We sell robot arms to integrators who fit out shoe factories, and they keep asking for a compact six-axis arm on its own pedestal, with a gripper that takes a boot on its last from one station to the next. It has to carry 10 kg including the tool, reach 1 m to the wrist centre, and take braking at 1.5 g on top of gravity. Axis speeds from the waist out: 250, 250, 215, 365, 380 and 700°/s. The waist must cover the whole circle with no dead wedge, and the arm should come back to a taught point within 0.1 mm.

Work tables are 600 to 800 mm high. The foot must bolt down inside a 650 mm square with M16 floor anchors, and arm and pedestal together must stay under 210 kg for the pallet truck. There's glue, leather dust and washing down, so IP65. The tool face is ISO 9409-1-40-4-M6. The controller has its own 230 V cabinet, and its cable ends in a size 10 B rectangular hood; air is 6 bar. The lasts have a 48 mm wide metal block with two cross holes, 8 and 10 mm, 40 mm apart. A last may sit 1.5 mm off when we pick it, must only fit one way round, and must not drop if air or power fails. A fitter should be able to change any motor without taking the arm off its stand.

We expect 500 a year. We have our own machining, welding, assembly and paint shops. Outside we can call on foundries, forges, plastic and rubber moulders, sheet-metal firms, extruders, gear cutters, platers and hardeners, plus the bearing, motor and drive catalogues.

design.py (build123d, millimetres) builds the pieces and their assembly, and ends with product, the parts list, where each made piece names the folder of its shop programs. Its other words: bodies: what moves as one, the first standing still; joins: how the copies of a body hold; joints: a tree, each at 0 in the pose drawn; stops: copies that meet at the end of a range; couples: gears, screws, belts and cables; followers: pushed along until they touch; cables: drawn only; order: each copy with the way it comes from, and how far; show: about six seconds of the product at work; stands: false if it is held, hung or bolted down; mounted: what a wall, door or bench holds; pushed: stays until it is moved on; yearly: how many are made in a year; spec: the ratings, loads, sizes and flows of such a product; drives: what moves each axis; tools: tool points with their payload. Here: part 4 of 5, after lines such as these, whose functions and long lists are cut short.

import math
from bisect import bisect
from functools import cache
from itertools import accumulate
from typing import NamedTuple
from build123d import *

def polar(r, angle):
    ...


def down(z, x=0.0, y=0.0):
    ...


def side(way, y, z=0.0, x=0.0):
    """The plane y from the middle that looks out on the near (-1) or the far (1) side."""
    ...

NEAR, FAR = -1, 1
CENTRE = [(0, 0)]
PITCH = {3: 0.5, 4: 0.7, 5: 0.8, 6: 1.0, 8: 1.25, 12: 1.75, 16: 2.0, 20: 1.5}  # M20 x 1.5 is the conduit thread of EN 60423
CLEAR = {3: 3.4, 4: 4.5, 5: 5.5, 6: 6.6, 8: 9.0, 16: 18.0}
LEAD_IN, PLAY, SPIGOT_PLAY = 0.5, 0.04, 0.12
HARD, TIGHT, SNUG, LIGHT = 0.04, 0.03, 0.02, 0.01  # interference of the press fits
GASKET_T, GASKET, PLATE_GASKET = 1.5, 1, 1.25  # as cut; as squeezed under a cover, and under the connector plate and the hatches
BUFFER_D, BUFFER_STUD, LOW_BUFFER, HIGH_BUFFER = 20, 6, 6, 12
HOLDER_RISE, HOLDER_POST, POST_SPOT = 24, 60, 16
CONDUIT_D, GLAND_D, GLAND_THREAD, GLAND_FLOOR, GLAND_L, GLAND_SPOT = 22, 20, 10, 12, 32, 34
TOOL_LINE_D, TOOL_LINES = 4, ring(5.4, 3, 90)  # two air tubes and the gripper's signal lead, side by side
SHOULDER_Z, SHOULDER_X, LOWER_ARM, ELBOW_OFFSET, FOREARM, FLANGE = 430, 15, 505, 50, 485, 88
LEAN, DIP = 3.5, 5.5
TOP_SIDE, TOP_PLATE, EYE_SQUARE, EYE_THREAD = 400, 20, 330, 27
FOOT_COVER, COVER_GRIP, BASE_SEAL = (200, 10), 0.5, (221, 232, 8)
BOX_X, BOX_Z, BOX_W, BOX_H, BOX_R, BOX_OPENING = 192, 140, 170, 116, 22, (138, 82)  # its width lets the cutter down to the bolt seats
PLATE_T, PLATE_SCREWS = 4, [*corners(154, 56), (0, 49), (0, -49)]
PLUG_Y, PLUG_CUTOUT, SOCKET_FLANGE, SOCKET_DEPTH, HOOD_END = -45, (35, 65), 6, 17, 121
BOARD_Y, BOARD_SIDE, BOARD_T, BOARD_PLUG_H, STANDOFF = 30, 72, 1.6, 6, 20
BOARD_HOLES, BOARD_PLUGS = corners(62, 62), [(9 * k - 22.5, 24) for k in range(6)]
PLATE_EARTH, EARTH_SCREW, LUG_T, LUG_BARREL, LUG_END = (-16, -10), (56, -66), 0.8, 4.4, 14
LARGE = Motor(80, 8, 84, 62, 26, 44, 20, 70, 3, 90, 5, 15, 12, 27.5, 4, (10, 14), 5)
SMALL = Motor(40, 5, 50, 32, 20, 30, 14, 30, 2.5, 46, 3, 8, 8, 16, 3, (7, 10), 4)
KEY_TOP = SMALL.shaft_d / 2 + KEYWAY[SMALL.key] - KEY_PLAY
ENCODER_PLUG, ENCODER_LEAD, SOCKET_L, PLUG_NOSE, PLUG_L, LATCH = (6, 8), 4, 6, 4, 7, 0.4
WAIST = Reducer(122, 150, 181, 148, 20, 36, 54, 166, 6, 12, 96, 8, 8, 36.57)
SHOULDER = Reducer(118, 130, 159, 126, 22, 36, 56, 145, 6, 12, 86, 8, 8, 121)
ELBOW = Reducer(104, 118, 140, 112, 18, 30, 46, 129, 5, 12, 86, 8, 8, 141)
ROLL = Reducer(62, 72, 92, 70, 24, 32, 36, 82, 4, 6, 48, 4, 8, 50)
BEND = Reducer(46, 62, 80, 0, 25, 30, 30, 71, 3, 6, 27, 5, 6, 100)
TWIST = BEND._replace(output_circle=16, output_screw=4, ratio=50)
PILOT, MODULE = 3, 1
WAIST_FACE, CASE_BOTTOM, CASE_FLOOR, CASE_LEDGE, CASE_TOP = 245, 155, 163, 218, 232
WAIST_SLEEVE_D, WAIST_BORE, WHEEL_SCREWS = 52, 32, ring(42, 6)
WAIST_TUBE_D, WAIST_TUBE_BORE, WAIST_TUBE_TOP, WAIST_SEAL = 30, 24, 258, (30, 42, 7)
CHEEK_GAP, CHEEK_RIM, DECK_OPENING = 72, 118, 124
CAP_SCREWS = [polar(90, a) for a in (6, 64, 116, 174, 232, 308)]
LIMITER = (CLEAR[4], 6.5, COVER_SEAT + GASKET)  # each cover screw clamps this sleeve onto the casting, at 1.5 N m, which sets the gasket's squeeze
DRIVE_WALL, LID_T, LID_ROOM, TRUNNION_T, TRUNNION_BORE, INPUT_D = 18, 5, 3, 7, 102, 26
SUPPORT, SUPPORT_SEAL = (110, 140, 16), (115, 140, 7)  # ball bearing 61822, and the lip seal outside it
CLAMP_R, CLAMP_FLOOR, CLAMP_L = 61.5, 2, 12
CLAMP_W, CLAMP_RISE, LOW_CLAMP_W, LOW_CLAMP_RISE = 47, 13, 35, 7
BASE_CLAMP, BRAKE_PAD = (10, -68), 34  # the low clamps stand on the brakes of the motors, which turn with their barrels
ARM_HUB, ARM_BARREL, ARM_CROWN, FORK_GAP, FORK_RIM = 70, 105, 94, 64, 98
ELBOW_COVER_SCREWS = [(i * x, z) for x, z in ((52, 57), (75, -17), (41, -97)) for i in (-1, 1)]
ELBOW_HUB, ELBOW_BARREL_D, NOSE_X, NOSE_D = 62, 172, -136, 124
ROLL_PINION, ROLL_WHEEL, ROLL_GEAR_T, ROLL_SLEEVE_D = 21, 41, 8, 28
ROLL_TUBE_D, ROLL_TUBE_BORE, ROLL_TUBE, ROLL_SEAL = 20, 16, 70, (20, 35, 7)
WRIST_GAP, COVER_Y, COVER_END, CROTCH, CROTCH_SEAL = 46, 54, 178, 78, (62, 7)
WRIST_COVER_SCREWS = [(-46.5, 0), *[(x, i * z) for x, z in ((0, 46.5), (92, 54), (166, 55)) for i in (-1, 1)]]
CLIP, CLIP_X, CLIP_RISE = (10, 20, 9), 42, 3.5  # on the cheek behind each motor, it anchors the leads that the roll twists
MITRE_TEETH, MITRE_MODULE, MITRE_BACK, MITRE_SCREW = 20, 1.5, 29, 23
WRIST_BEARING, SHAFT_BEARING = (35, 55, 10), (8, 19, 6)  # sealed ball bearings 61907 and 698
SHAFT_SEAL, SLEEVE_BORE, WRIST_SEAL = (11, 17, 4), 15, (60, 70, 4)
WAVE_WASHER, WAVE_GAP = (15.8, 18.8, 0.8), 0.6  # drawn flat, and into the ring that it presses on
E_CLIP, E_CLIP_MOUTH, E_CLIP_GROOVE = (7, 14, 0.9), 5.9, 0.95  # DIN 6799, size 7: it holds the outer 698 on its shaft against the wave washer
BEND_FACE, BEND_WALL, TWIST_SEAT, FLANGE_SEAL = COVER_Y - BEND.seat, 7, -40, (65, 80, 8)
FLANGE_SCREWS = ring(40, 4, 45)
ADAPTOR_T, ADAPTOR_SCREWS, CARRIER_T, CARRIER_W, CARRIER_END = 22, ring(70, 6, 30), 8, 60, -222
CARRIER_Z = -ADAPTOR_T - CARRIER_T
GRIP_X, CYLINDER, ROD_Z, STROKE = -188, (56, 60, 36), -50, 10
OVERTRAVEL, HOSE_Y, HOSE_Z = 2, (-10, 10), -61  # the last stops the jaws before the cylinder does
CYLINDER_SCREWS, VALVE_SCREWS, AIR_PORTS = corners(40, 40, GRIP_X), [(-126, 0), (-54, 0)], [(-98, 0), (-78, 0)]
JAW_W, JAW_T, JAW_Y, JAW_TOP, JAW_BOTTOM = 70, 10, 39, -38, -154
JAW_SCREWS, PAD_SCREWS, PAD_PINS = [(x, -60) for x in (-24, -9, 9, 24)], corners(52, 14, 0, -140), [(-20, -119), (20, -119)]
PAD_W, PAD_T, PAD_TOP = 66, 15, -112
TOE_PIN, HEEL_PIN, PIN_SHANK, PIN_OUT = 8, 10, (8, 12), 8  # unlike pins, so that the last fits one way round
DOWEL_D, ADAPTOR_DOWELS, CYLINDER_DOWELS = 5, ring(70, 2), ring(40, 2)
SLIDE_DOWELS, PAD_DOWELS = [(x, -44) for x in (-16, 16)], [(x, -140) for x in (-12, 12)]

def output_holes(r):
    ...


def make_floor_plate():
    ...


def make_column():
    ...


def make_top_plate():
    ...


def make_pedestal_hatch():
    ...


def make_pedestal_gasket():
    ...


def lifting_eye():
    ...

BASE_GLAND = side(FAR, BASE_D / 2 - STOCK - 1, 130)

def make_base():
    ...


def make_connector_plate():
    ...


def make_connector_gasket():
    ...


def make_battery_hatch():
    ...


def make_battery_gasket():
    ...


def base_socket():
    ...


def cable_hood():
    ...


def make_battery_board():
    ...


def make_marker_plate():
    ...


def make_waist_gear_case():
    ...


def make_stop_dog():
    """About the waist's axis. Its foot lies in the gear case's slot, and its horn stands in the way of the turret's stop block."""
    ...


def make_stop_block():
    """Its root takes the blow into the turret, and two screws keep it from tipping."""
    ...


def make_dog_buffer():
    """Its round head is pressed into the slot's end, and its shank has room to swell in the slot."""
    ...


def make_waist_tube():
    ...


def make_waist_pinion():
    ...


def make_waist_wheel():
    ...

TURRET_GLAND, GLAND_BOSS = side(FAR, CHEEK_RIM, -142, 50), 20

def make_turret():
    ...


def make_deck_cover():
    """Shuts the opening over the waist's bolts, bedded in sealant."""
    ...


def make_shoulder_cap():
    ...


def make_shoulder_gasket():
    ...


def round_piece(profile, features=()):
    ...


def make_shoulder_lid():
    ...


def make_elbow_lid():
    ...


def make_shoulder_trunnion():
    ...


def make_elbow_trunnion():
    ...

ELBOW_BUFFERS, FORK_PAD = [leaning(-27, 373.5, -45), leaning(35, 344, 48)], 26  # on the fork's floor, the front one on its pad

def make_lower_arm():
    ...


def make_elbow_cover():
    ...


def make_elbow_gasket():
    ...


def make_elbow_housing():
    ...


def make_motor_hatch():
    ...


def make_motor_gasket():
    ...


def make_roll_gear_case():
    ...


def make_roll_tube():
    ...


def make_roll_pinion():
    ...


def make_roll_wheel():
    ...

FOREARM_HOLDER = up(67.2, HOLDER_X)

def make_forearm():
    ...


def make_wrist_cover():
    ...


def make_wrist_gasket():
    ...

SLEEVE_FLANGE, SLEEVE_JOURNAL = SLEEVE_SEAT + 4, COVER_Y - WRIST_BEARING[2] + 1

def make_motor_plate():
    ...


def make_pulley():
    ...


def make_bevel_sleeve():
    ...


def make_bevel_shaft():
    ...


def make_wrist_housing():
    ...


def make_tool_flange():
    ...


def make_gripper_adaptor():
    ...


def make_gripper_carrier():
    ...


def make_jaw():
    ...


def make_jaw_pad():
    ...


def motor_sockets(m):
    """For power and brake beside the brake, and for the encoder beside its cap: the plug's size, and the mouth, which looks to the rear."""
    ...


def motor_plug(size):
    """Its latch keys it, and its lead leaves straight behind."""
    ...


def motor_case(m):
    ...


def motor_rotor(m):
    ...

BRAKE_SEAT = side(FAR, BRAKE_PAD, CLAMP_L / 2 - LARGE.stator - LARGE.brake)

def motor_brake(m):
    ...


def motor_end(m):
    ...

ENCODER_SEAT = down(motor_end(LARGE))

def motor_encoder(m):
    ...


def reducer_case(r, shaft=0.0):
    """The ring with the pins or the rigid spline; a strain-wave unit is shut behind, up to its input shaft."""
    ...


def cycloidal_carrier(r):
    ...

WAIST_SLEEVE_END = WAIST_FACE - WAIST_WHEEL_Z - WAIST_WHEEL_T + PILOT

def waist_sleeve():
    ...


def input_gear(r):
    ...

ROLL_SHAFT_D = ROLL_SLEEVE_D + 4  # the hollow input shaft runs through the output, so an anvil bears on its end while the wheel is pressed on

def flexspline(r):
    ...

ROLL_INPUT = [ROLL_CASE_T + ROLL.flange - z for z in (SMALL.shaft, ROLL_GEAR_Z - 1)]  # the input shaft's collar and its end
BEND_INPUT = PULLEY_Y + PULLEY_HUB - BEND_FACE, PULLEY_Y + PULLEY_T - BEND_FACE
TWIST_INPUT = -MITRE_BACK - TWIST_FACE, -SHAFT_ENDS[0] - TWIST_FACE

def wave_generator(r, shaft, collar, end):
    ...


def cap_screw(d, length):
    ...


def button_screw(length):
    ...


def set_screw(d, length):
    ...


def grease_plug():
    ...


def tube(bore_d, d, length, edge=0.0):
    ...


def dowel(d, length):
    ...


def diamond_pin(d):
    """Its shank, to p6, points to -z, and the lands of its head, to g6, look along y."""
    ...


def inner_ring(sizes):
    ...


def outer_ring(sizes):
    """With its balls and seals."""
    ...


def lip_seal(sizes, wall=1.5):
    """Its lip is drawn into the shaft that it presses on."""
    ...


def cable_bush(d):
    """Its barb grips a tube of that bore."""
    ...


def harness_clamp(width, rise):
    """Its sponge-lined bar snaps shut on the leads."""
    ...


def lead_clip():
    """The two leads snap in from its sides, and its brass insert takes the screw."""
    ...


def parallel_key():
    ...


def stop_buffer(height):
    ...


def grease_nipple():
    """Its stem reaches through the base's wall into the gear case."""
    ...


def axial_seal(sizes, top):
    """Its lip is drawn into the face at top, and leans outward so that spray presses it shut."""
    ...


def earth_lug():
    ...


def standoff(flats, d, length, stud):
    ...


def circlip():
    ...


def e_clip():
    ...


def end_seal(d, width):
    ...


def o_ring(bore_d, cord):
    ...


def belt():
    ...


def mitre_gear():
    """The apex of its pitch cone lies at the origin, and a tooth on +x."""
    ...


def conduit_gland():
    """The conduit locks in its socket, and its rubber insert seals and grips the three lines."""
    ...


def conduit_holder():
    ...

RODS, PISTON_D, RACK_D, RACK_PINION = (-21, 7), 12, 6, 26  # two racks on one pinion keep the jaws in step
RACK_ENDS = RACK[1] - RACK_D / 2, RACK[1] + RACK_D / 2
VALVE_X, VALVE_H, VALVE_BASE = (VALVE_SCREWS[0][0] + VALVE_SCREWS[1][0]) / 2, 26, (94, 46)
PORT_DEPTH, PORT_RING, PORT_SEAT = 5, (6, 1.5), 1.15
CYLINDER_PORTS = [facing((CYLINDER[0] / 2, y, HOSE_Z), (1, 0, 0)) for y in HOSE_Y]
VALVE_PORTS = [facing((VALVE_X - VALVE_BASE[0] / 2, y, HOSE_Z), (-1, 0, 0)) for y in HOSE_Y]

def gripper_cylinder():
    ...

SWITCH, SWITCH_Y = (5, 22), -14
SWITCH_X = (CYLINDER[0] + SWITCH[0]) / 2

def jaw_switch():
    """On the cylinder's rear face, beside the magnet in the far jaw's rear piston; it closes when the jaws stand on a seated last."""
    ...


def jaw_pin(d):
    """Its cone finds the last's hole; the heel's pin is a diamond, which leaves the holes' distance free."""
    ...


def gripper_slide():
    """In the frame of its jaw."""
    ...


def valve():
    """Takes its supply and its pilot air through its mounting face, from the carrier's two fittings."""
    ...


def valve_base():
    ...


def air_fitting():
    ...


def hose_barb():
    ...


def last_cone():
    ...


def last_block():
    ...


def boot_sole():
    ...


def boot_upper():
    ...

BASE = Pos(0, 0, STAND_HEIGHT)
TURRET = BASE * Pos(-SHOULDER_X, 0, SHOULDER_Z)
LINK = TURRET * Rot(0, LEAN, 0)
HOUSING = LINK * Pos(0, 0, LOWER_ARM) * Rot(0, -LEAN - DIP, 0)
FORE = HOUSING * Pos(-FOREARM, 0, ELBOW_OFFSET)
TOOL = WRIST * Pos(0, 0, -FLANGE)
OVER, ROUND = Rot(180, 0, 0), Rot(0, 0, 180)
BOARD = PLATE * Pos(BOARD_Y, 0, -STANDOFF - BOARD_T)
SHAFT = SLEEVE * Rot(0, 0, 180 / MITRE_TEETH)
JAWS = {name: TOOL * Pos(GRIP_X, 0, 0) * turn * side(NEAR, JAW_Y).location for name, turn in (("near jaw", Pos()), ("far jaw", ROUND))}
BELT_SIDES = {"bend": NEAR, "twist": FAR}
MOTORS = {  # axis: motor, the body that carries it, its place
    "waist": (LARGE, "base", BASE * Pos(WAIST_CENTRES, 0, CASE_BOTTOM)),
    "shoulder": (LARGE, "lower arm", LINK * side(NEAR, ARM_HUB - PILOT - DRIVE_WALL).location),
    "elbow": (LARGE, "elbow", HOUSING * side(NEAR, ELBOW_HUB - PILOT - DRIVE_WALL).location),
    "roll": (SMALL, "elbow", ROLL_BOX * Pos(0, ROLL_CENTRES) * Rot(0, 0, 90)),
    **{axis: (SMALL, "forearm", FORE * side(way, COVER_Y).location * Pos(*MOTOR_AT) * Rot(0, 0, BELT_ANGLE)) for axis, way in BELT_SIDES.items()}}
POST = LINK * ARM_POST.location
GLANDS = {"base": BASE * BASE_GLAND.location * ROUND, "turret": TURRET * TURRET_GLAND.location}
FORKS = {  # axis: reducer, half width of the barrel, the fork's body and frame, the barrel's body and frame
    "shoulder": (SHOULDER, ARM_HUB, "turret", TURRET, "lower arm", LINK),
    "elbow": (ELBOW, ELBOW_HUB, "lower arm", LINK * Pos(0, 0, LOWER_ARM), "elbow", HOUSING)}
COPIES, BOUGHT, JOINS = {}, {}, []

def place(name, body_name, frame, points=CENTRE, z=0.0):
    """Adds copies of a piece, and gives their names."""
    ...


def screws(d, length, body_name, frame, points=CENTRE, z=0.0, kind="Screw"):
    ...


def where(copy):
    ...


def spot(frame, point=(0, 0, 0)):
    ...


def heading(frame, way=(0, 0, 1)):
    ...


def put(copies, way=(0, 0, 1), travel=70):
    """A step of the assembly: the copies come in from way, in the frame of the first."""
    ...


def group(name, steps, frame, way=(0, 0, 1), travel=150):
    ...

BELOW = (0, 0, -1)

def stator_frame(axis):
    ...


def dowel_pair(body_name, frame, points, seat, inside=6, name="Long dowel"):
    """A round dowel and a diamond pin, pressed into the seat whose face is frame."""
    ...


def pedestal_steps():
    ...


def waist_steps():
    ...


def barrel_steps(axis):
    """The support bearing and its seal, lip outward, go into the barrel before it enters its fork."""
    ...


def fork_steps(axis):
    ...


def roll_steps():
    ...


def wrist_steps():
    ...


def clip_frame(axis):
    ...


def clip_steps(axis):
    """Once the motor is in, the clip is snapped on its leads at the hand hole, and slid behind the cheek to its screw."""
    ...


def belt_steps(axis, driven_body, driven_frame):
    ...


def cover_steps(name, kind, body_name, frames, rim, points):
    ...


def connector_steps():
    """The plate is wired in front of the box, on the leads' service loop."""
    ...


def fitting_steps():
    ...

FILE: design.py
def gripper_steps():
    under, cylinder = TOOL * OVER, TOOL * Pos(GRIP_X, 0)
    steps = [*group("adaptor", [put(place("Gripper adaptor", "flange", TOOL)),
                                dowel_pair("flange", TOOL * down(-ADAPTOR_T).location, ADAPTOR_DOWELS, "Gripper adaptor-1")], TOOL, BELOW, 70),
             put(screws(6, 20, "flange", under, FLANGE_SCREWS, ADAPTOR_T - 10)),
             *group("gripper", [put(place("Gripper carrier", "flange", TOOL, z=CARRIER_Z)),
                                dowel_pair("flange", cylinder * down(CARRIER_Z).location, CYLINDER_DOWELS, "Gripper carrier-1", 7),
                                put(place("Gripper cylinder", "flange", cylinder) + place("Jaw switch", "flange", cylinder) + place("Gripper pinion", "jaw pinion", cylinder)
                                    + [place("Gripper slide", jaw, frame)[0] for jaw, frame in JAWS.items()], BELOW),
                                put(screws(4, 16, "flange", TOOL, CYLINDER_SCREWS, -ADAPTOR_T)),
                                put([place("Hose barb", "flange", cylinder * port.location)[0] for port in CYLINDER_PORTS]),
                                *group("valve", [put(place("Valve", "flange", TOOL) + place("Valve base", "flange", TOOL)),
                                                 put([place("Hose barb", "flange", TOOL * port.location)[0] for port in VALVE_PORTS]),
                                                 put(place("Port O-ring", "flange", TOOL, AIR_PORTS, CARRIER_Z - PORT_SEAT / 2))], TOOL, BELOW, 70),
                                put(screws(4, 60, "flange", under, VALVE_SCREWS, 2 * VALVE_H - CARRIER_Z)),
                                put(place("Air fitting", "flange", TOOL, AIR_PORTS, -ADAPTOR_T))], TOOL, BELOW, 40),
             put(screws(5, 16, "flange", under, ADAPTOR_SCREWS, -CARRIER_Z))]
    for (jaw, frame), pins in zip(JAWS.items(), (PAD_PINS, PAD_PINS[::-1])):
        plate = place("Jaw", jaw, frame)
        steps += group(jaw, [put(plate), *[dowel_pair(jaw, frame * down(0).location, [(x, -y) for x, y in pair], *plate, name="Dowel") for pair in (SLIDE_DOWELS, PAD_DOWELS)],
                             put(place("Jaw pad", jaw, frame), BELOW), put(screws(4, 20, jaw, frame, PAD_SCREWS, JAW_T)),
                             put(place("Jaw pin", jaw, frame, pins[:1], -PAD_T) + place("Heel pin", jaw, frame, pins[1:], -PAD_T), BELOW)], frame, travel=40)
        steps += [put(screws(4, 16, jaw, frame, JAW_SCREWS, JAW_T))]
        if jaw == "near jaw":
            steps += [put([place(part, "flange", TOOL)[0] for part in ("Last block", "Last", "Boot upper", "Boot sole")], (0, 1, 0), 120)]
    return steps


ORDER = [*pedestal_steps(), *waist_steps(),
         *group("lower arm", [put(place("Lower arm", "lower arm", LINK)), *barrel_steps("shoulder"),
                              *[put(place(name, "lower arm", LINK * plane.location)) for name, plane in zip(("High buffer", "Low buffer"), ELBOW_BUFFERS)]], LINK, travel=240), *fork_steps("shoulder"),
         *group("elbow", [put(place("Elbow housing", "elbow", HOUSING)), *barrel_steps("elbow")], LINK, travel=210), *fork_steps("elbow"),
         *roll_steps(), *wrist_steps(),
         *belt_steps("bend", "bend input", FORE * side(NEAR, 0).location), *belt_steps("twist", "bevel shaft", SHAFT), *clip_steps("bend"), *clip_steps("twist"),
         *cover_steps("Shoulder", "cap", "turret", [TURRET * turn * Pos(0, CHEEK_RIM + GASKET) for turn in (Pos(), ROUND)], side(FAR, 0), CAP_SCREWS),
         *cover_steps("Elbow", "cover", "lower arm", [LINK, LINK * ROUND], side(FAR, FORK_RIM + GASKET, LOWER_ARM), ELBOW_COVER_SCREWS),
         *cover_steps("Wrist", "cover", "forearm", [FORE, FORE * OVER], side(FAR, COVER_Y + GASKET), WRIST_COVER_SCREWS),
         *connector_steps(), *fitting_steps(), *gripper_steps()]


def each(name, piece):
    return [location * piece for _, location in COPIES[name]]


if __name__ == "__main__":
    assembly = Compound(children=[
        where("Floor plate-1") * make_floor_plate(),  # Floor plate-1
        where("Column-1") * make_column(),  # Column-1
        where("Top plate-1") * make_top_plate(),  # Top plate-1
        where("Pedestal gasket-1") * make_pedestal_gasket(),  # Pedestal gasket-1
        where("Pedestal hatch-1") * make_pedestal_hatch(),  # Pedestal hatch-1
        where("Lifting eye-1") * lifting_eye(),  # Lifting eye-1
        *each("Foot dowel", dowel(10, 18)),  # Foot dowel
        where("Base-1") * make_base(),  # Base-1
        where("Foot cover-1") * end_seal(FOOT_COVER[0] + COVER_GRIP, FOOT_COVER[1]),  # Foot cover-1
        *each("Foot washer", tube(17, 30, 3)),  # Foot washer
        where("Waist gear case-1") * make_waist_gear_case(),  # Waist gear case-1
        where("Waist tube-1") * make_waist_tube(),  # Waist tube-1
        *each("Waist bush", cable_bush(WAIST_TUBE_BORE)),  # Waist bush
        *each("Dog buffer", make_dog_buffer()),  # Dog buffer
        *each("Grease plug", grease_plug()),  # Grease plug
        *each("Earth lug", earth_lug()),  # Earth lug
        *each("Large motor stator", motor_case(LARGE)),  # Large motor stator
        *each("Large motor rotor", motor_rotor(LARGE)),  # Large motor rotor
        *each("Large motor brake", motor_brake(LARGE)),  # Large motor brake
        *each("Large motor encoder", motor_encoder(LARGE)),  # Large motor encoder
        where("Waist pinion-1") * make_waist_pinion(),  # Waist pinion-1
        where("Shaft washer-1") * tube(CLEAR[4], 16, 2),  # Shaft washer-1
        *each("Large motor plug", motor_plug(LARGE.plug)),  # Large motor plug
        *each("Encoder plug", motor_plug(ENCODER_PLUG)),  # Encoder plug
        where("Waist reducer case-1") * reducer_case(WAIST),  # Waist reducer case-1
        where("Waist reducer carrier-1") * cycloidal_carrier(WAIST),  # Waist reducer carrier-1
        where("Waist reducer input-1") * waist_sleeve(),  # Waist reducer input-1
        where("Waist O-ring-1") * o_ring(WAIST.body_d - 4, 2),  # Waist O-ring-1
        where("Waist wheel-1") * make_waist_wheel(),  # Waist wheel-1
        where("Grease nipple-1") * grease_nipple(),  # Grease nipple-1
        where("Base seal-1") * axial_seal(BASE_SEAL, WAIST_FACE - PILOT - CASE_TOP),  # Base seal-1
        where("Stop dog-1") * make_stop_dog(),  # Stop dog-1
        where("Turret-1") * make_turret(),  # Turret-1
        where("Waist seal-1") * lip_seal(WAIST_SEAL),  # Waist seal-1
        where("Stop block-1") * make_stop_block(),  # Stop block-1
        where("Deck cover-1") * make_deck_cover(),  # Deck cover-1
        *each("Low buffer", stop_buffer(LOW_BUFFER)),  # Low buffer
        where("High buffer-1") * stop_buffer(HIGH_BUFFER),  # High buffer-1
        where("Lower arm-1") * make_lower_arm(),  # Lower arm-1
        *each("Support bearing outer ring", outer_ring(SUPPORT)),  # Support bearing outer ring
        *each("Support bearing inner ring", inner_ring(SUPPORT)),  # Support bearing inner ring
        *each("Support seal", lip_seal(SUPPORT_SEAL)),  # Support seal
        where("Shoulder reducer case-1") * reducer_case(SHOULDER),  # Shoulder reducer case-1
        where("Shoulder reducer carrier-1") * cycloidal_carrier(SHOULDER),  # Shoulder reducer carrier-1
        where("Shoulder reducer input-1") * input_gear(SHOULDER),  # Shoulder reducer input-1
        where("Shoulder O-ring-1") * o_ring(SHOULDER.body_d - 4, 2),  # Shoulder O-ring-1
        where("Shoulder lid-1") * make_shoulder_lid(),  # Shoulder lid-1
        where("Shoulder trunnion-1") * make_shoulder_trunnion(),  # Shoulder trunnion-1
        *each("Harness clamp", harness_clamp(CLAMP_W, CLAMP_RISE)),  # Harness clamp
        *each("Low harness clamp", harness_clamp(LOW_CLAMP_W, LOW_CLAMP_RISE)),  # Low harness clamp
        where("Elbow housing-1") * make_elbow_housing(),  # Elbow housing-1
        where("Elbow reducer case-1") * reducer_case(ELBOW),  # Elbow reducer case-1
        where("Elbow reducer carrier-1") * cycloidal_carrier(ELBOW),  # Elbow reducer carrier-1
        where("Elbow reducer input-1") * input_gear(ELBOW),  # Elbow reducer input-1
        where("Elbow O-ring-1") * o_ring(ELBOW.body_d - 4, 2),  # Elbow O-ring-1
        where("Elbow lid-1") * make_elbow_lid(),  # Elbow lid-1
        where("Elbow trunnion-1") * make_elbow_trunnion(),  # Elbow trunnion-1
        where("Roll gear case-1") * make_roll_gear_case(),  # Roll gear case-1
        where("Roll tube-1") * make_roll_tube(),  # Roll tube-1
        *each("Roll bush", cable_bush(ROLL_TUBE_BORE)),  # Roll bush
        *each("Small motor stator", motor_case(SMALL)),  # Small motor stator
        *each("Small motor rotor", motor_rotor(SMALL)),  # Small motor rotor
        *each("Small motor brake", motor_brake(SMALL)),  # Small motor brake
        *each("Small motor encoder", motor_encoder(SMALL)),  # Small motor encoder
        where("Roll pinion-1") * make_roll_pinion(),  # Roll pinion-1
        *each("Small motor plug", motor_plug(SMALL.plug)),  # Small motor plug
        where("Roll reducer case-1") * reducer_case(ROLL, ROLL_SHAFT_D),  # Roll reducer case-1
        where("Roll reducer output-1") * flexspline(ROLL),  # Roll reducer output-1
        where("Roll reducer input-1") * wave_generator(ROLL, ROLL_SLEEVE_D + TIGHT, *ROLL_INPUT),  # Roll reducer input-1
        where("Roll wheel-1") * make_roll_wheel(),  # Roll wheel-1
        where("Motor gasket-1") * make_motor_gasket(),  # Motor gasket-1
        where("Motor hatch-1") * make_motor_hatch(),  # Motor hatch-1
        where("Forearm-1") * make_forearm(),  # Forearm-1
        where("Roll seal-1") * lip_seal(ROLL_SEAL),  # Roll seal-1
        where("End seal-1") * end_seal(*CROTCH_SEAL),  # End seal-1
        *each("Shaft bearing outer ring", outer_ring(SHAFT_BEARING)),  # Shaft bearing outer ring
        *each("Shaft bearing inner ring", inner_ring(SHAFT_BEARING)),  # Shaft bearing inner ring
        where("Wrist housing-1") * make_wrist_housing(),  # Wrist housing-1
        where("Wrist seal-1") * axial_seal(WRIST_SEAL, WRIST_GAP - SLEEVE_FLANGE),  # Wrist seal-1
        where("Bend reducer case-1") * reducer_case(BEND, 12),  # Bend reducer case-1
        where("Bend reducer output-1") * flexspline(BEND),  # Bend reducer output-1
        where("Bend reducer input-1") * wave_generator(BEND, 8, *BEND_INPUT),  # Bend reducer input-1
        where("Twist reducer case-1") * reducer_case(TWIST, 12),  # Twist reducer case-1
        where("Twist reducer output-1") * flexspline(TWIST),  # Twist reducer output-1
        where("Twist reducer input-1") * wave_generator(TWIST, 8, *TWIST_INPUT),  # Twist reducer input-1
        *each("Mitre gear", mitre_gear()),  # Mitre gear
        where("Flange seal-1") * lip_seal(FLANGE_SEAL),  # Flange seal-1
        where("Tool flange-1") * make_tool_flange(),  # Tool flange-1
        where("Bevel sleeve-1") * make_bevel_sleeve(),  # Bevel sleeve-1
        where("Bevel shaft-1") * make_bevel_shaft(),  # Bevel shaft-1
        where("Shaft seal-1") * lip_seal(SHAFT_SEAL, 0.5),  # Shaft seal-1
        where("Wave washer-1") * tube(*WAVE_WASHER),  # Wave washer-1
        where("Wrist bearing outer ring-1") * outer_ring(WRIST_BEARING),  # Wrist bearing outer ring-1
        where("Wrist bearing inner ring-1") * inner_ring(WRIST_BEARING),  # Wrist bearing inner ring-1
        where("Circlip-1") * circlip(),  # Circlip-1
        where("E-clip-1") * e_clip(),  # E-clip-1
        *each("Key", parallel_key()),  # Key
        *each("Lead clip", lead_clip()),  # Lead clip
        *each("Motor plate", make_motor_plate()),  # Motor plate
        *each("Pulley", make_pulley()),  # Pulley
        *each("Belt", belt()),  # Belt
        *each("Shoulder gasket", make_shoulder_gasket()),  # Shoulder gasket
        *each("Shoulder cap", make_shoulder_cap()),  # Shoulder cap
        *each("Elbow gasket", make_elbow_gasket()),  # Elbow gasket
        *each("Elbow cover", make_elbow_cover()),  # Elbow cover
        *each("Wrist gasket", make_wrist_gasket()),  # Wrist gasket
        *each("Wrist cover", make_wrist_cover()),  # Wrist cover
        *each("Limiter", tube(*LIMITER, 0.15)),  # Limiter
        where("Connector gasket-1") * make_connector_gasket(),  # Connector gasket-1
        where("Connector plate-1") * make_connector_plate(),  # Connector plate-1
        *each("Standoff", standoff(5, 3, STANDOFF, PLATE_T)),  # Standoff
        where("Battery board-1") * make_battery_board(),  # Battery board-1
        where("Base socket-1") * base_socket(),  # Base socket-1
        where("Cable hood-1") * cable_hood(),  # Cable hood-1
        where("Battery gasket-1") * make_battery_gasket(),  # Battery gasket-1
        where("Battery hatch-1") * make_battery_hatch(),  # Battery hatch-1
        *each("Marker plate", make_marker_plate()),  # Marker plate
        *each("Conduit gland", conduit_gland()),  # Conduit gland
        where("Holder post-1") * standoff(13, 6, HOLDER_POST, 8),  # Holder post-1
        *each("Conduit holder", conduit_holder()),  # Conduit holder
        where("Flange dowel-1") * diamond_pin(6),  # Flange dowel-1
        *each("Long dowel", dowel(DOWEL_D, 12)),  # Long dowel
        *each("Diamond pin", diamond_pin(DOWEL_D)),  # Diamond pin
        *each("Dowel", dowel(DOWEL_D, 10)),  # Dowel
        where("Gripper adaptor-1") * make_gripper_adaptor(),  # Gripper adaptor-1
        where("Gripper carrier-1") * make_gripper_carrier(),  # Gripper carrier-1
        where("Gripper cylinder-1") * gripper_cylinder(),  # Gripper cylinder-1
        where("Jaw switch-1") * jaw_switch(),  # Jaw switch-1
        where("Gripper pinion-1") * round_piece([(0, RACK_ENDS[0]), (RACK_PINION - PLAY, RACK_ENDS[0]), (RACK_PINION - PLAY, RACK_ENDS[1]), (0, RACK_ENDS[1])]),  # Gripper pinion-1
        *each("Gripper slide", gripper_slide()),  # Gripper slide
        *each("Hose barb", hose_barb()),  # Hose barb
        where("Valve-1") * valve(),  # Valve-1
        where("Valve base-1") * valve_base(),  # Valve base-1
        *each("Port O-ring", o_ring(*PORT_RING)),  # Port O-ring
        *each("Air fitting", air_fitting()),  # Air fitting
        *each("Jaw", make_jaw()),  # Jaw
        *each("Jaw pad", make_jaw_pad()),  # Jaw pad
        *each("Jaw pin", jaw_pin(TOE_PIN)),  # Jaw pin
        *each("Heel pin", jaw_pin(HEEL_PIN)),  # Heel pin
        where("Last block-1") * last_block(),  # Last block-1
        where("Last-1") * last_cone(),  # Last-1
        where("Boot upper-1") * boot_upper(),  # Boot upper-1
        where("Boot sole-1") * boot_sole(),  # Boot sole-1
        *each("Cover screw M4x6", button_screw(6)),  # Cover screw M4x6
        *each("Cover screw M4x8", button_screw(8)),  # Cover screw M4x8
        *each("Cover screw M4x10", button_screw(10)),  # Cover screw M4x10
        *each("Cover screw M4x12", button_screw(12)),  # Cover screw M4x12
        *each("Screw M3x6", cap_screw(3, 6)),  # Screw M3x6
        *each("Screw M3x8", cap_screw(3, 8)),  # Screw M3x8
        *each("Screw M3x10", cap_screw(3, 10)),  # Screw M3x10
        *each("Screw M3x12", cap_screw(3, 12)),  # Screw M3x12
        *each("Screw M4x6", cap_screw(4, 6)),  # Screw M4x6
        *each("Screw M4x10", cap_screw(4, 10)),  # Screw M4x10
        where("Screw M4x12-1") * cap_screw(4, 12),  # Screw M4x12-1
        *each("Screw M4x16", cap_screw(4, 16)),  # Screw M4x16
        *each("Screw M4x20", cap_screw(4, 20)),  # Screw M4x20
        *each("Screw M4x30", cap_screw(4, 30)),  # Screw M4x30
        *each("Screw M4x60", cap_screw(4, 60)),  # Screw M4x60
        *each("Screw M5x12", cap_screw(5, 12)),  # Screw M5x12
        *each("Screw M5x16", cap_screw(5, 16)),  # Screw M5x16
        *each("Screw M5x25", cap_screw(5, 25)),  # Screw M5x25
        *each("Screw M5x40", cap_screw(5, 40)),  # Screw M5x40
        *each("Screw M6x20", cap_screw(6, 20)),  # Screw M6x20
        *each("Screw M6x25", cap_screw(6, 25)),  # Screw M6x25
        *each("Screw M6x30", cap_screw(6, 30)),  # Screw M6x30
        *each("Screw M8x25", cap_screw(8, 25)),  # Screw M8x25
        *each("Screw M8x50", cap_screw(8, 50)),  # Screw M8x50
        *each("Screw M8x60", cap_screw(8, 60)),  # Screw M8x60
        *each("Screw M16x35", cap_screw(16, 35)),  # Screw M16x35
        *each("Set screw M3x4", set_screw(3, 4)),  # Set screw M3x4
        where("Set screw M5x5-1") * set_screw(5, 5),  # Set screw M5x5-1
        *each("Set screw M6x6", set_screw(6, 6)),  # Set screw M6x6
        *each("Set screw M8x8", set_screw(8, 8)),  # Set screw M8x8
    ])


# ---------------------------------------------------------------- the product
WHITE, BLACK, CREAM, EARTH = "#f1f1ec paint", "black paint", "#d9d8c2 paint", "#9cc020 plastic"
CAST = "aluminium A356"  # the foundry delivers it heat treated to T6
BAR, BRASS, SHEET, PLATE_STEEL, RUBBER = "aluminium 6061-T6", "brass C360", "steel DC01", "mild steel S235", "rubber NBR"
MADE = {
    **dict.fromkeys(("Floor plate", "Column", "Top plate"), (PLATE_STEEL, CREAM)),
    "Base": (CAST, BLACK), "Connector plate": (PLATE_STEEL, BLACK), "Deck cover": (SHEET, WHITE), "Marker plate": ("stainless steel 304", "stainless steel"), "Battery board": ("FR4", "green plastic"),
    **dict.fromkeys(("Turret", "Lower arm", "Elbow housing", "Forearm", "Wrist housing"), (CAST, WHITE)),
    **dict.fromkeys(("Shoulder cap", "Elbow cover", "Wrist cover"), ("PC-ABS V0", WHITE)),
    "Battery hatch": (SHEET, BLACK), "Motor hatch": (SHEET, WHITE), "Pedestal hatch": (SHEET, CREAM),
    **dict.fromkeys(("Connector gasket", "Battery gasket", "Motor gasket", "Pedestal gasket"), (RUBBER, "grey rubber")),
    **dict.fromkeys(("Shoulder gasket", "Elbow gasket", "Wrist gasket"), ("foam", "grey rubber")),  # closed-cell CR sponge, self-adhesive on one side
    **dict.fromkeys(("Waist gear case", "Roll gear case", "Shoulder lid", "Elbow lid", "Pulley", "Gripper adaptor", "Gripper carrier", "Jaw", "Jaw pad"), (BAR, "aluminium")),
    **dict.fromkeys(("Waist tube", "Roll tube", "Bevel shaft"), ("steel C45", "steel")), "Bevel sleeve": ("steel C45", "blackened steel"),
    **dict.fromkeys(("Shoulder trunnion", "Elbow trunnion"), ("aluminium 7075-T6", "aluminium")),
    # The gears are cut from heat-treated bar, and a hardening shop nitrides them, which leaves the teeth true
    **dict.fromkeys(("Waist pinion", "Waist wheel", "Roll pinion", "Roll wheel"), ("alloy steel 42CrMo4", "steel")),
    **dict.fromkeys(("Stop dog", "Stop block"), ("alloy steel 42CrMo4", "zinc steel")), "Dog buffer": ("aluminium 1050-H14", "aluminium"),
    "Motor plate": (SHEET, "zinc steel"), "Tool flange": ("alloy steel 42CrMo4", "nickel")}


def thread(d, start, end, male=False, pitch=None):
    return {"male": male, "d": d, "pitch": pitch or PITCH[d], "from": list(start), "to": list(end)}


def tapped(d, points, z0, z1):
    return [thread(d, (x, y, z0), (x, y, z1)) for x, y in points]


def ported(planes):
    return [thread(5, plane.origin, plane.offset(-PORT_DEPTH).origin) for plane in planes]


def unit(bought, parts, material="steel"):
    """The parts of one bought unit: name, grams, finish and, if it has any, threads. The material is the one that it mostly consists of."""
    return {name: {"bought": bought, "material": material, "grams": grams, "finish": finish, **({"threads": threads[0]} if threads else {})} for name, grams, finish, *threads in parts}


for size, m, rating, holds, grams in (("Large", LARGE, "1 kW 3.2 N m, 6000 rpm", 4, (1900, 800, 500, 90)), ("Small", SMALL, "150 W 0.48 N m, 6500 rpm", 0.48, (320, 110, 100, 40))):
    pad, boss = [[thread(4, seat.origin, seat.offset(-7).origin)] if m is LARGE else [] for seat in (BRAKE_SEAT, ENCODER_SEAT)]
    BOUGHT |= unit(f"AC servo motor 230 V {rating}, {m.side} square, with key, shaft seal, 24 V brake of {holds} N m, absolute encoder and thermal protector", [
        (f"{size} motor stator", grams[0], BLACK), (f"{size} motor rotor", grams[1], "steel", tapped(4, CENTRE, m.shaft, m.shaft - 12) if m is LARGE else []),
        (f"{size} motor brake", grams[2], "zinc steel", pad), (f"{size} motor encoder", grams[3], "red plastic", boss)])
for name, bought, grams in (("Large motor plug", "latching power plug, 6 poles at 4.2 mm, 600 V 9 A", 3), ("Small motor plug", "latching power plug, 6 poles at 3 mm, 600 V 5 A", 2),
                            ("Encoder plug", "latching signal plug, 6 poles and screen, 50 V 1 A", 1)):
    BOUGHT |= unit(bought, [(name, grams, "black plastic")], "PA6")
BOUGHT |= unit("hollow cycloidal reducer size 27, 36.57:1, 265 N m, with output seal", [
    ("Waist reducer case", 3600, "blackened steel"), ("Waist reducer carrier", 4200, "steel", tapped(8, output_holes(WAIST), 0, 14)),
    ("Waist reducer input", 600, "steel", tapped(4, WHEEL_SCREWS, WAIST_SLEEVE_END, WAIST_SLEEVE_END - 9))])
for name, r, rating, grams in (("Shoulder", SHOULDER, "size 42, 412 N m", (1700, 4300, 250)), ("Elbow", ELBOW, "size 25, 245 N m", (1100, 2600, 200))):
    BOUGHT |= unit(f"cycloidal reducer {rating}, {r.ratio}:1, with output seal and input gear", zip([f"{name} reducer {part}" for part in ("case", "carrier", "input")], grams, ("blackened steel", "steel", "steel")))
for name, r, kind, grams in (("Roll", ROLL, "hollow", (520, 330, 190)), ("Bend", BEND, "flat", (410, 190, 90)), ("Twist", TWIST, "flat", (410, 190, 100))):
    BOUGHT |= unit(f"{kind} strain wave reducer size 20, {r.ratio}:1, with sealed crossed roller bearing, and keyed input shaft on two ball bearings", [
        (f"{name} reducer case", grams[0], "blackened steel"), (f"{name} reducer output", grams[1], "steel", tapped(r.output_screw, output_holes(r), 0, 11)), (f"{name} reducer input", grams[2], "steel")])
for name, bought, grams in (("Support", "ball bearing 61822-2RS", (350, 250)), ("Wrist", "ball bearing 61907-2RS", (50, 28)), ("Shaft", "ball bearing 698-2RS", (5, 2))):
    BOUGHT |= unit(bought, [(f"{name} bearing {part} ring", g, "steel") for part, g in zip(("outer", "inner"), grams)])
for name, (d, outside, width) in (("Waist seal", WAIST_SEAL), ("Roll seal", ROLL_SEAL), ("Flange seal", FLANGE_SEAL), ("Support seal", SUPPORT_SEAL), ("Shaft seal", SHAFT_SEAL)):
    BOUGHT[name] = {"bought": f"lip seal {d}x{outside}x{width}", "material": RUBBER, "finish": "black rubber", "grams": round((outside ** 2 - d ** 2) * width / 800)}
for name, r in (("Waist", WAIST), ("Shoulder", SHOULDER), ("Elbow", ELBOW)):
    BOUGHT[f"{name} O-ring"] = {"bought": f"ORING {r.body_d - 4}x2", "material": RUBBER}
for name, material, colour, grams in (("Last block", BAR, "aluminium", 200), ("Last", "HDPE", "#4fb8a0 plastic", 750), ("Boot upper", "leather", "#8a5f2c leather", 250), ("Boot sole", "rubber", "#2b2b2b rubber", 400)):
    BOUGHT[name] = {"bought": "boot, size 40, on its last", "material": material, "finish": colour, "grams": grams, "prop": True}
GRIPPER = f"wide parallel gripper cylinder with rack and pinion, 4 x {PISTON_D} bore, {STROKE + OVERTRAVEL} mm a jaw, 6 bar, with 24 V reed switch"
PU = "TPU"  # 90 Shore A
BOUGHT |= {
    **unit("lifting eye bolt DIN 580 M16", [("Lifting eye", 300, WHITE, [thread(16, (0, 0, 0), (0, 0, -EYE_THREAD), True)])]),
    **unit("shaft end washer 4.5x16x2", [("Shaft washer", 3, "steel")]),
    **unit("mitre gear module 1.5, 20 teeth, hardened, with keyway", [("Mitre gear", 50, "blackened steel", [thread(3, (11, 0, MITRE_SCREW), (KEY_TOP, 0, MITRE_SCREW))])]),
    **unit("rectangular connector 10 B, modular, 20 contacts of 500 V 16 A and 36 of 50 V 4 A, with hood and gland", [("Base socket", 220, "#9a9c9b paint"), ("Cable hood", 300, "#9a9c9b paint")], "aluminium A380"),
    **unit(GRIPPER, [("Gripper cylinder", 330, "aluminium", tapped(4, [(x - GRIP_X, y) for x, y in CYLINDER_SCREWS], CARRIER_Z, CARRIER_Z - 10) + ported(CYLINDER_PORTS))], BAR),
    **unit(GRIPPER, [("Gripper slide", 90, "steel", tapped(4, JAW_SCREWS, 0, -6)), ("Gripper pinion", 24, "steel"), ("Jaw switch", 4, "black plastic")]),
    **unit("5/2 solenoid valve 24 V 1 W, spring return, on its base with pilot check valves and silencer", [("Valve", 140, "#4a4a48 paint"), ("Valve base", 220, "aluminium", ported(VALVE_PORTS))], BAR),
    **unit("push-in fitting M5, 4 mm, with sealing ring", [("Air fitting", 5, "nickel", [thread(5, (0, 0, 0), (0, 0, -5), True)])], BRASS),

    **unit("barbed fitting M5, for 4 mm tube, with sealing ring", [("Hose barb", 2, "nickel", [thread(5, (0, 0, 0), (0, 0, -4), True)])], BRASS),
    **unit(f"hexagon standoff M3 x {STANDOFF} with stud", [("Standoff", 3, "nickel", [*tapped(3, CENTRE, STANDOFF, STANDOFF - 6), thread(3, (0, 0, 0), (0, 0, -PLATE_T), True)])], BRASS),
    **unit("screw plug M5 with sealing ring", [("Grease plug", 2, "zinc steel", [thread(5, (0, 0, 0), (0, 0, -LID_T), True)])]),
    **unit("hexagon standoff M6 x 60 with stud", [("Holder post", 65, "zinc steel", [*tapped(6, CENTRE, HOLDER_POST, HOLDER_POST - 12), thread(6, (0, 0, 0), (0, 0, -8), True)])]),
    **unit("grease nipple M8 with 20 mm stem", [("Grease nipple", 12, "zinc steel", [thread(8, (0, 0, 0), (0, 0, -8), True)])]),
    **unit("parallel key DIN 6885 A 3x3x10", [("Key", 0.7, "steel")]),
    **unit("locating pin 8 with cone, shank 8 m6, hardened", [("Jaw pin", 7, "steel")]),
    **unit("diamond locating pin 10 with cone, shank 8 m6, hardened", [("Heel pin", 8, "steel")]),
    **unit("diamond locating pin 5 g6, shank 5 p6, hardened", [("Diamond pin", 1.4, "steel")]),
    **unit("diamond locating pin 6 g6, shank 6 p6, hardened", [("Flange dowel", 2.2, "steel")]),
    **unit("knurled compression limiter {}x{}x{}".format(*LIMITER), [("Limiter", 0.7, "stainless steel")], "stainless steel 303"),
    **unit("conduit gland M20x1.5, IP66, with sealing ring and insert for 3 x 4 mm", [("Conduit gland", 16, "black plastic", [thread(GLAND_D, (0, 0, 0), (0, 0, -GLAND_THREAD), True)])], "PA6"),
    **{name: {"bought": f"polyurethane stop buffer {BUFFER_D}x{height} with steel M6 stud", "material": PU, "finish": "#f1f1ec rubber", "grams": grams,
              "threads": [thread(6, (0, 0, 0), (0, 0, -BUFFER_STUD), True)]} for name, height, grams in (("Low buffer", LOW_BUFFER, 7), ("High buffer", HIGH_BUFFER, 9))},
    **unit("ring terminal M4, 2.5 mm2, with locking teeth", [("Earth lug", 1, "nickel")], "copper"),
    **unit(f"flat cable clamp {CLAMP_W} x 5 with screw foot", [("Harness clamp", 6, "black plastic")], "PA6"),
    **unit(f"flat cable clamp {LOW_CLAMP_W} x 5 with screw foot", [("Low harness clamp", 4, "black plastic")], "PA6"),
    **unit("twin cable clip 4 mm with M4 insert", [("Lead clip", 3, "black plastic", tapped(4, CENTRE, 0, CLIP[2]))], "PA6"),
    **unit("cable bush 24 x 10", [("Waist bush", 1, "black rubber")], "TPU"),
    **unit("cable bush 16 x 10", [("Roll bush", 1, "black rubber")], "TPU"),
    "Circlip": {"bought": "circlip DIN 471 35x1.5", "material": "spring steel", "finish": "blackened steel", "grams": 4, "flexible": True},
    "E-clip": {"bought": f"DIN6799 {E_CLIP[0]}", "finish": "blackened steel"},
    "Wave washer": {"bought": "wave washer for a bearing of 19, 0.2 thick, free height 1.4, 25 N at 0.6", "material": "spring steel", "finish": "blackened steel", "grams": 0.2, "flexible": True},
    "Port O-ring": {"bought": "ORING {}x{}".format(*PORT_RING), "material": RUBBER},
    "Foot dowel": {"bought": "ISO2338 10x18"}, "Long dowel": {"bought": "ISO2338 5x12"}, "Dowel": {"bought": "ISO2338 5x10"},
    "Foot washer": {"bought": "ISO7089 M16"},
    "Conduit holder": {"bought": "conduit holder 23 with steel M6 stud", "material": "PA6", "finish": "black plastic", "grams": 30, "threads": [thread(6, (0, 0, 0), (0, 0, -6), True)]},
    "End seal": {"bought": "end cover seal 62x7", "material": RUBBER, "finish": "black rubber", "grams": 20},
    "Foot cover": {"bought": "end cover seal 200x10, steel-cored", "material": RUBBER, "finish": "black rubber", "grams": 250},
    "Base seal": {"bought": "axial lip seal 221x232x8", "material": RUBBER, "finish": "black rubber", "grams": 60},
    "Wrist seal": {"bought": "axial lip seal {}x{}x{}".format(*WRIST_SEAL), "material": RUBBER, "finish": "black rubber", "grams": 6},
    "Belt": {"bought": "toothed belt HTD 345-3M-6", "material": "rubber CR", "finish": "black rubber", "grams": 5}}

BODIES = {"base": []}
for name, copies in COPIES.items():
    for k, (owner, _) in enumerate(copies):
        BODIES.setdefault(owner, []).append(f"{name}-{k + 1}")


def hinge(name, on, moves, frame, axis=(0, 0, 1), span=None):
    return {"name": name, "type": "hinge", "on": on, "moves": moves, "at": spot(frame), "axis": heading(frame, axis), **({"range": span} if span else {})}


def geared(follows, drive, ratio, between, **words):
    return {"follows": follows, "drive": drive, "ratio": ratio, "between": [c if c[-1].isdigit() else c + "-1" for c in between], **words}


def driven(axis, size, number, rated, peak, speed, **words):
    return {"joint": axis, "by": [f"{size} motor stator-{number}", f"{size} motor rotor-{number}"], "rated": rated, "peak": peak, "speed": speed, "brake": True, **words}


FORWARD, ELBOW_BENT, WRIST_BENT = (0, -1, 0), 90 + LEAN + DIP, 90 - DIP


def at(body_name, frame, *points):
    return [(body_name, (frame * Pos(*point)).position) for point in points]


def cable(d, finish, run, bend=3.2):
    """A cable through the run's corners, each bent at so many diameters."""
    ways = [(b - a).normalized() for (_, a), (_, b) in zip(run, run[1:])]
    points = [(*run[0], ways[0])]
    for (owner, corner), come, go in zip(run[1:], ways, ways[1:]):
        half = math.radians(come.get_angle(go)) / 2
        back, sag = bend * d * math.tan(half), bend * d * (1 / math.cos(half) - 1)
        middle = [(owner, corner + (go - come).normalized() * sag, (come + go).normalized())] if half > 0.4 else []
        points += [(owner, corner - come * back, come), *middle, (owner, corner + go * back, go)]
    points.append((*run[-1], ways[-1]))
    return {"d": d, "finish": finish, "through": [[owner, [round(v, 2) for v in point], [round(v, 4) for v in way]] for owner, point, way in points]}


# The harness. It is of loose ETFE cores in braided sleeves, greased in the tubes, which bear twisting as jacketed cable does not.
# It is drawn in upward from the base, plugs first and the largest plug first, before the deck cover and each motor's link are shut
# Each motor: the height of its contacts in the base socket, and the lanes of its power and its encoder lead in the clamps
HARNESS = {"waist": (-25, 0, 0), "shoulder": (-15, 19.5, -18), "elbow": (-5, 14.5, 10), "roll": (5, 6, 2), "bend": (15, -2, -6), "twist": (25, -10, -14)}
EARTH_LANE, TUBE_RING, DECK_RUN, LOOP_X, LOOP_Y = -22, 8.3, -148, (152, 113), 50
SOCKET_BACK = BOX_X + PLATE_GASKET + PLATE_T - SOCKET_DEPTH


def service_loop(column, contact, leave):
    """From the base socket across the connector box and back to y = leave: the slack that lets the plate come 150 off the box."""
    out, back, far = LOOP_X[0] + column / 2, LOOP_X[1] - column / 2, LOOP_Y + column / 2
    turns = (SOCKET_BACK, PLUG_Y + column), (out, PLUG_Y + column), (out, far), (back, far)
    return at("base", BASE, *[(x, y, BOX_Z + contact) for x, y in turns], (back, leave, BOX_Z + 0.7 * contact - 6))


def waist_run(column, contact, lane):
    """From the base socket through the base's clamp, round a loop that takes the waist's twist, up the waist tube, and into the far cheek."""
    (x, y), loop = polar(TUBE_RING, 90 - 8 * lane), 60 + lane
    return (service_loop(column, contact, lane / 4 + column / 3 - 49)
            + at("base", BASE, *[(reach, BASE_CLAMP[1] + lane, CASE_BOTTOM - CLAMP_RISE) for reach in (40, -42)], (-62, 0.7 * lane - 36, loop), (x, y, loop))
            + at("turret", TURRET, (SHOULDER_X + x, y, DECK_RUN - y), (SHOULDER_X + lane, 92, DECK_RUN - 2), (lane + 4, 87, -114)))


def tool_run(u, v):
    """From the base's gland round a loop, up the middle of the waist tube, and out by the turret's gland."""
    z, (x, _, top) = BASE_GLAND.origin.Z, TURRET_GLAND.origin
    return (at("base", GLANDS["base"], (-u, v, GLAND_FLOOR)) + at("base", BASE, (u, 80 - v, z + v), (u, 80 - v, 26 + v), (u, v, 26 + v))
            + at("turret", TURRET, (SHOULDER_X + u, v, DECK_RUN - v), (SHOULDER_X + 4 + u, 46, top + 5 - v), (x + u, 84, top - v)) + at("turret", GLANDS["turret"], (u, v, GLAND_FLOOR)))


def clamped(axis, lane):
    """Straight through the clamp on that axis's trunnion."""
    r, hub, fork, frame, *_ = FORKS[axis]
    return at(fork, frame, *[(lane, hub - PILOT + r.seat + TRUNNION_T + CLAMP_RISE, z - CLAMP_R) for z in (-15, 14)])


def own_clamp_y(hub):
    """Where the leads lie in the clamp on the encoder's cap of that barrel's motor."""
    return PILOT + DRIVE_WALL - hub - motor_end(LARGE) + LOW_CLAMP_RISE


def motor_run(axis, kind):
    """Through every joint on the way, with a loop between its two clamps, and straight into the back of the motor's plug."""
    (m, carrier, _), (contact, *lanes) = MOTORS[axis], HARNESS[axis]
    way, lane = (-1, lanes[0]) if kind == "power" else (1, lanes[1])
    plug, lane_r = stator_frame(axis) * motor_sockets(m)[kind][1].location * Pos(0, 0, PLUG_L), BRAKE_PAD + LOW_CLAMP_RISE

    def end(frame):
        return (frame.inverse() * plug).position

    if axis == "waist":
        x, y, z = end(BASE)
        return service_loop(-5 * way, contact, -54 - 3 * way) + at("base", BASE, (x + 14, -62, BOX_Z + contact - 6), (x, -72, z - 17), (x, y, z - 17), (x, y, z))
    run = waist_run(-5 * way, contact, lane) + at("turret", TURRET, (lane, 92, -94)) + clamped("shoulder", lane)
    if axis == "shoulder":
        (x, y, z), held = end(LINK), own_clamp_y(ARM_HUB)
        bow, over = -46, held + 34  # a bow of slack, under the loop of the other motors' leads
        return (run + at("turret", TURRET, (lane, over, -8) if kind == "power" else (bow, over, -34))
                + at(carrier, LINK, (bow, over, z), (bow, held, z), (x, held, z), (x, y, z)))
    run += at("turret", TURRET, (lane, 130, -28))
    run += at("lower arm", LINK, (lane, 130, lane_r), (lane, 32, lane_r), (lane + 14, 32, 200), (lane, 78.5, 345), (lane, 78.5, LOWER_ARM - 101)) + clamped("elbow", lane)
    if axis == "elbow":
        (x, y, z), held = end(HOUSING), own_clamp_y(ELBOW_HUB)
        bow, low, level, turn, dive = (62, 34, 4, -23, 8) if kind == "power" else (56, 19, -2, -30, 0)  # a bow of slack, the lane in the clamp, and the turn to the plug
        return (run + at("lower arm", LINK, (bow + 2, held, LOWER_ARM - low))
                + at(carrier, HOUSING, (bow, held, level), (turn, held, level), (turn, held - dive, z), (x, y + 14, z), (x, y, z)))
    level = lane + 4
    run += at("lower arm", LINK, (lane + 8, 112, LOWER_ARM - 26), (28 + level, 112, LOWER_ARM + 10), (-2, 112, LOWER_ARM + 38 + level))
    run += at("elbow", HOUSING, (-lane_r, 112, level), (-lane_r, 51, level), (-51, 24, level))
    if axis == "roll":
        x, y, z = end(HOUSING)
        return run + at(carrier, HOUSING, (-50, 24 + 3 * way, 46), (-16, y + 28, z - 12), (-16, y, z), (x, y, z))
    across_tube = -2.2 * BELT_SIDES[axis], -2.2 * way
    run += at("elbow", HOUSING, (-76, 14 + across_tube[0], level + 8), (-108, across_tube[0], ELBOW_OFFSET + across_tube[1]))
    x, y, _ = end(clip_frame(axis))
    slack = [(86, y - 22, 92), (36, y - 6, 92), (36, y, CLIP_RISE)]  # across the forearm and back, so that the motor is plugged outside its window
    return run + at(carrier, FORE, (262, *across_tube)) + at(carrier, clip_frame(axis), *slack, (x, y, CLIP_RISE)) + at(carrier, plug, (0, 0, 0))


def to_lug(number):
    """Straight into that earth lug's barrel."""
    owner, frame = COPIES["Earth lug"][number - 1]
    return at(owner, frame, *[(LUG_END + x, 0, LUG_BARREL / 2 + 0.1) for x in (12, 0)])


def board_run(k, x, y):
    """The backup pair that branches off an encoder lead behind the base socket, to its plug on the battery board."""
    (_, end), = at("base", BOARD, (x, y, BOARD_T + BOARD_PLUG_H))
    start, over = (BASE * Pos(SOCKET_BACK, PLUG_Y + 12, BOX_Z + 22 - 4 * k)).position, end.X + 9
    turns = (SOCKET_BACK - 12, start.Y, start.Z), (SOCKET_BACK - 12, start.Y + 18, start.Z), (over, start.Y + 18, start.Z), (over, end.Y, end.Z)
    return [("base", Vector(point)) for point in (start, *turns, end)]


def conduit_tail(y):
    return at("forearm", FORE, (CONDUIT_END[0], y, CONDUIT_END[2]), (CONDUIT_END[0] - 4, y, CONDUIT_END[2] - 8))


def from_gland(owner):
    """Straight out of that body's gland."""
    return at(owner, GLANDS[owner], (0, 0, GLAND_FLOOR), (0, 0, GLAND_L + 76))


HOOD = BOX_X + PLATE_GASKET + PLATE_T + HOOD_END, PLUG_Y, BOX_Z
CONDUIT_Z, CONDUIT_END = FOREARM_HOLDER.origin.Z + HOLDER_RISE, (-101, 0, -33)
# Supply rails. All come from the controller, in its own cabinet, and all but the last through the base socket; its stop button drops the drives' contactor and all brakes.
#   230 V three-phase from six servo amplifiers: waist, shoulder, elbow 5.2 A, 16 A peak, on 1.0 mm2; roll, bend, twist 1.1 A, 3.3 A peak, on 0.34 mm2
#   24 V, 3 A from six brake outputs: 0.5 A for a large brake, 0.3 A for a small one
#   5 V, 0.7 A to the six absolute encoders; 3.6 V from the battery board's two cells, changed one at a time, keeps their counters alive, and each encoder reports a weak cell
#   Each motor has a power lead (phases, earth, brake pair) and a screened encoder lead (supply, backup and data pairs), each with a plug of its own; the amplifiers and outputs are fused in the controller
#   A power plug carries its own motor only: 5.2 A of the 9 A, or 1.1 A of the 5 A, that it bears without end; the peaks last under a second, which it bears as well
#   The base socket takes the 18 phases in its 16 A module, the 36 cores of brakes, encoder supplies and data in its 4 A module, and earth on its frame
#   Earth: leads of their own run from the socket to base, turret and connector plate; lower arm, elbow and forearm are earthed by their motors' cores
#   24 V, 0.1 A from a tool output and air at 6 bar reach the gripper's valve through the conduit, and the jaw switch reports back through it to a tool input
#   The valve opens the jaws and shuts them when its power fails, and its check valves keep them shut when the air fails
# The gripper's lines pass the waist inside, with the harness: one conduit brings them to the base's gland, and another takes them on from the turret's, so nothing sweeps the connector.
# That one is clamped on the lower arm. It slides in the forearm's holder, drawing on a bow behind the elbow, and the tubes and leads lie slack in it
CABLES = [
    *[cable(d, colour, motor_run(axis, kind)) for axis in HARNESS for kind, d, colour in (("power", MOTORS[axis][0].lead, "orange rubber"), ("encoder", ENCODER_LEAD, "green rubber"))],
    cable(2.5, EARTH, service_loop(-12, 30, EARTH_SCREW[1]) + to_lug(1)[1:]),
    cable(2.5, EARTH, waist_run(-12, 0, EARTH_LANE) + to_lug(2)),
    cable(2.5, EARTH, at("base", BASE, (SOCKET_BACK, PLUG_Y + 12, BOX_Z - 29), (SOCKET_BACK - 12, PLUG_Y + 12, BOX_Z - 29), (SOCKET_BACK - 12, PLATE_EARTH[0], BOX_Z - 36)) + to_lug(3)),
    *[cable(2, "red plastic", board_run(k, x, y)) for k, (x, y) in enumerate(BOARD_PLUGS)],
    cable(22, "black rubber", at("base", BASE, HOOD, (387, PLUG_Y, BOX_Z)) + at("base", Pos(), (387, PLUG_Y, 420), (330, PLUG_Y, 200), (400, PLUG_Y, 11), (560, PLUG_Y, 11)), 3.05),
    cable(CONDUIT_D, "black plastic", from_gland("base") + at("base", Pos(), (-130, 275, 560), (-30, 300, 300), (20, 400, 11), (110, 560, 11))),
    cable(CONDUIT_D, "black plastic", from_gland("turret") + at("turret", TURRET, (0, 215, 0))
          + at("lower arm", LINK, (-5, 195, 200)) + at("lower arm", POST, *[(0, y, HOLDER_POST + HOLDER_RISE) for y in (36, -36)]) + at("elbow", HOUSING, (20, 190, 70), (20, 350, 95), (-130, 350, 95))
          + at("forearm", FORE, (300, 70, CONDUIT_Z), (220, 0, CONDUIT_Z), (60, 0, CONDUIT_Z), (-48, 0, 60), CONDUIT_END)),
    *[cable(TOOL_LINE_D, colour, tool_run(*line)) for line, colour in zip(TOOL_LINES, ("grey plastic", "white plastic", "white plastic"))],
    *[cable(TOOL_LINE_D, "white plastic", conduit_tail(y) + at("flange", TOOL, (x, 0, 16), (x, 0, 13 - ADAPTOR_T))) for (x, _), y in zip(AIR_PORTS, (-4, 1))],
    *[cable(2, colour, conduit_tail(y) + at("flange", TOOL, (x, 38, -8), (x, 38, CARRIER_Z - VALVE_H / 2), (x, 17, CARRIER_Z - VALVE_H / 2)))
      for colour, x, y in (("red plastic", -68, 5), ("black plastic", -64, 7.5))],
    cable(3, "grey plastic", conduit_tail(-7.5) + at("flange", TOOL, (-104, 38, -8), (-104, 38, ROD_Z), *[(GRIP_X + SWITCH_X, y, ROD_Z) for y in (16, SWITCH_Y + SWITCH[1] / 2)])),
    *[cable(4, "black plastic", at("flange", TOOL, (VALVE_X - VALVE_BASE[0] / 2 - 3, y, HOSE_Z), (GRIP_X + CYLINDER[0] / 2 + 3, y, HOSE_Z))) for y in HOSE_Y]]

# Cap screws are class 12.9; they and the set screws are locked with compound, and cover screws have a locking patch. Plugs, studs, open threads, the grease nipple's stem,
# the deck cover, the trunnions' flanges, the roll gear case's rim and the faces that shut a grease room are bedded in sealant, which is not drawn
product = {
    "name": "Six-axis industrial robot arm with a shoe-last gripper",
    "yearly": 500,
    "pieces": {**{name: {"folder": name.lower().replace(" ", "_"), "material": material, "finish": finish} for name, (material, finish) in MADE.items()}, **BOUGHT},
    "bodies": BODIES,
    "joins": [["Column-1", "Floor plate-1", "weld"], ["Column-1", "Top plate-1", "weld"],  # fillet welds all round
              *[[f"Foot dowel-{k}", "Top plate-1", "press"] for k in (1, 2)],
              *[[f"{pin}-{k}", f"Jaw pad-{k}", "press"] for pin in ("Jaw pin", "Heel pin") for k in (1, 2)],
              *[[f"Dog buffer-{k}", "Waist gear case-1", "press"] for k in (1, 2)], ["Foot cover-1", "Base-1", "press"], ["Base seal-1", "Base-1", "press"], *JOINS,
              *[[f"{axis} bush-{k}", f"{axis} tube-1", "press"] for axis in ("Waist", "Roll") for k in (1, 2)], ["Circlip-1", "Bevel sleeve-1", "snap"],
              ["Waist tube-1", "Waist gear case-1", "press"], ["Roll tube-1", "Roll gear case-1", "press"], ["Roll wheel-1", "Roll reducer input-1", "press"],
              ["Waist seal-1", "Turret-1", "press"], ["Roll seal-1", "Forearm-1", "press"], ["End seal-1", "Forearm-1", "press"], ["Flange seal-1", "Wrist housing-1", "press"],
              ["Support bearing outer ring-1", "Lower arm-1", "press"], ["Support bearing outer ring-2", "Elbow housing-1", "press"],
              ["Support bearing inner ring-1", "Shoulder trunnion-1", "press"], ["Support bearing inner ring-2", "Elbow trunnion-1", "press"],
              ["Wrist bearing outer ring-1", "Forearm-1", "press"], ["Wrist bearing inner ring-1", "Bevel sleeve-1", "press"],
              ["Support seal-1", "Lower arm-1", "press"], ["Support seal-2", "Elbow housing-1", "press"], ["Wrist seal-1", "Wrist housing-1", "press"], ["Shaft seal-1", "Bevel sleeve-1", "press"],
              *[[f"Shaft bearing inner ring-{k}", "Bevel shaft-1", "press"] for k in (1, 2)], ["E-clip-1", "Bevel shaft-1", "snap"]],
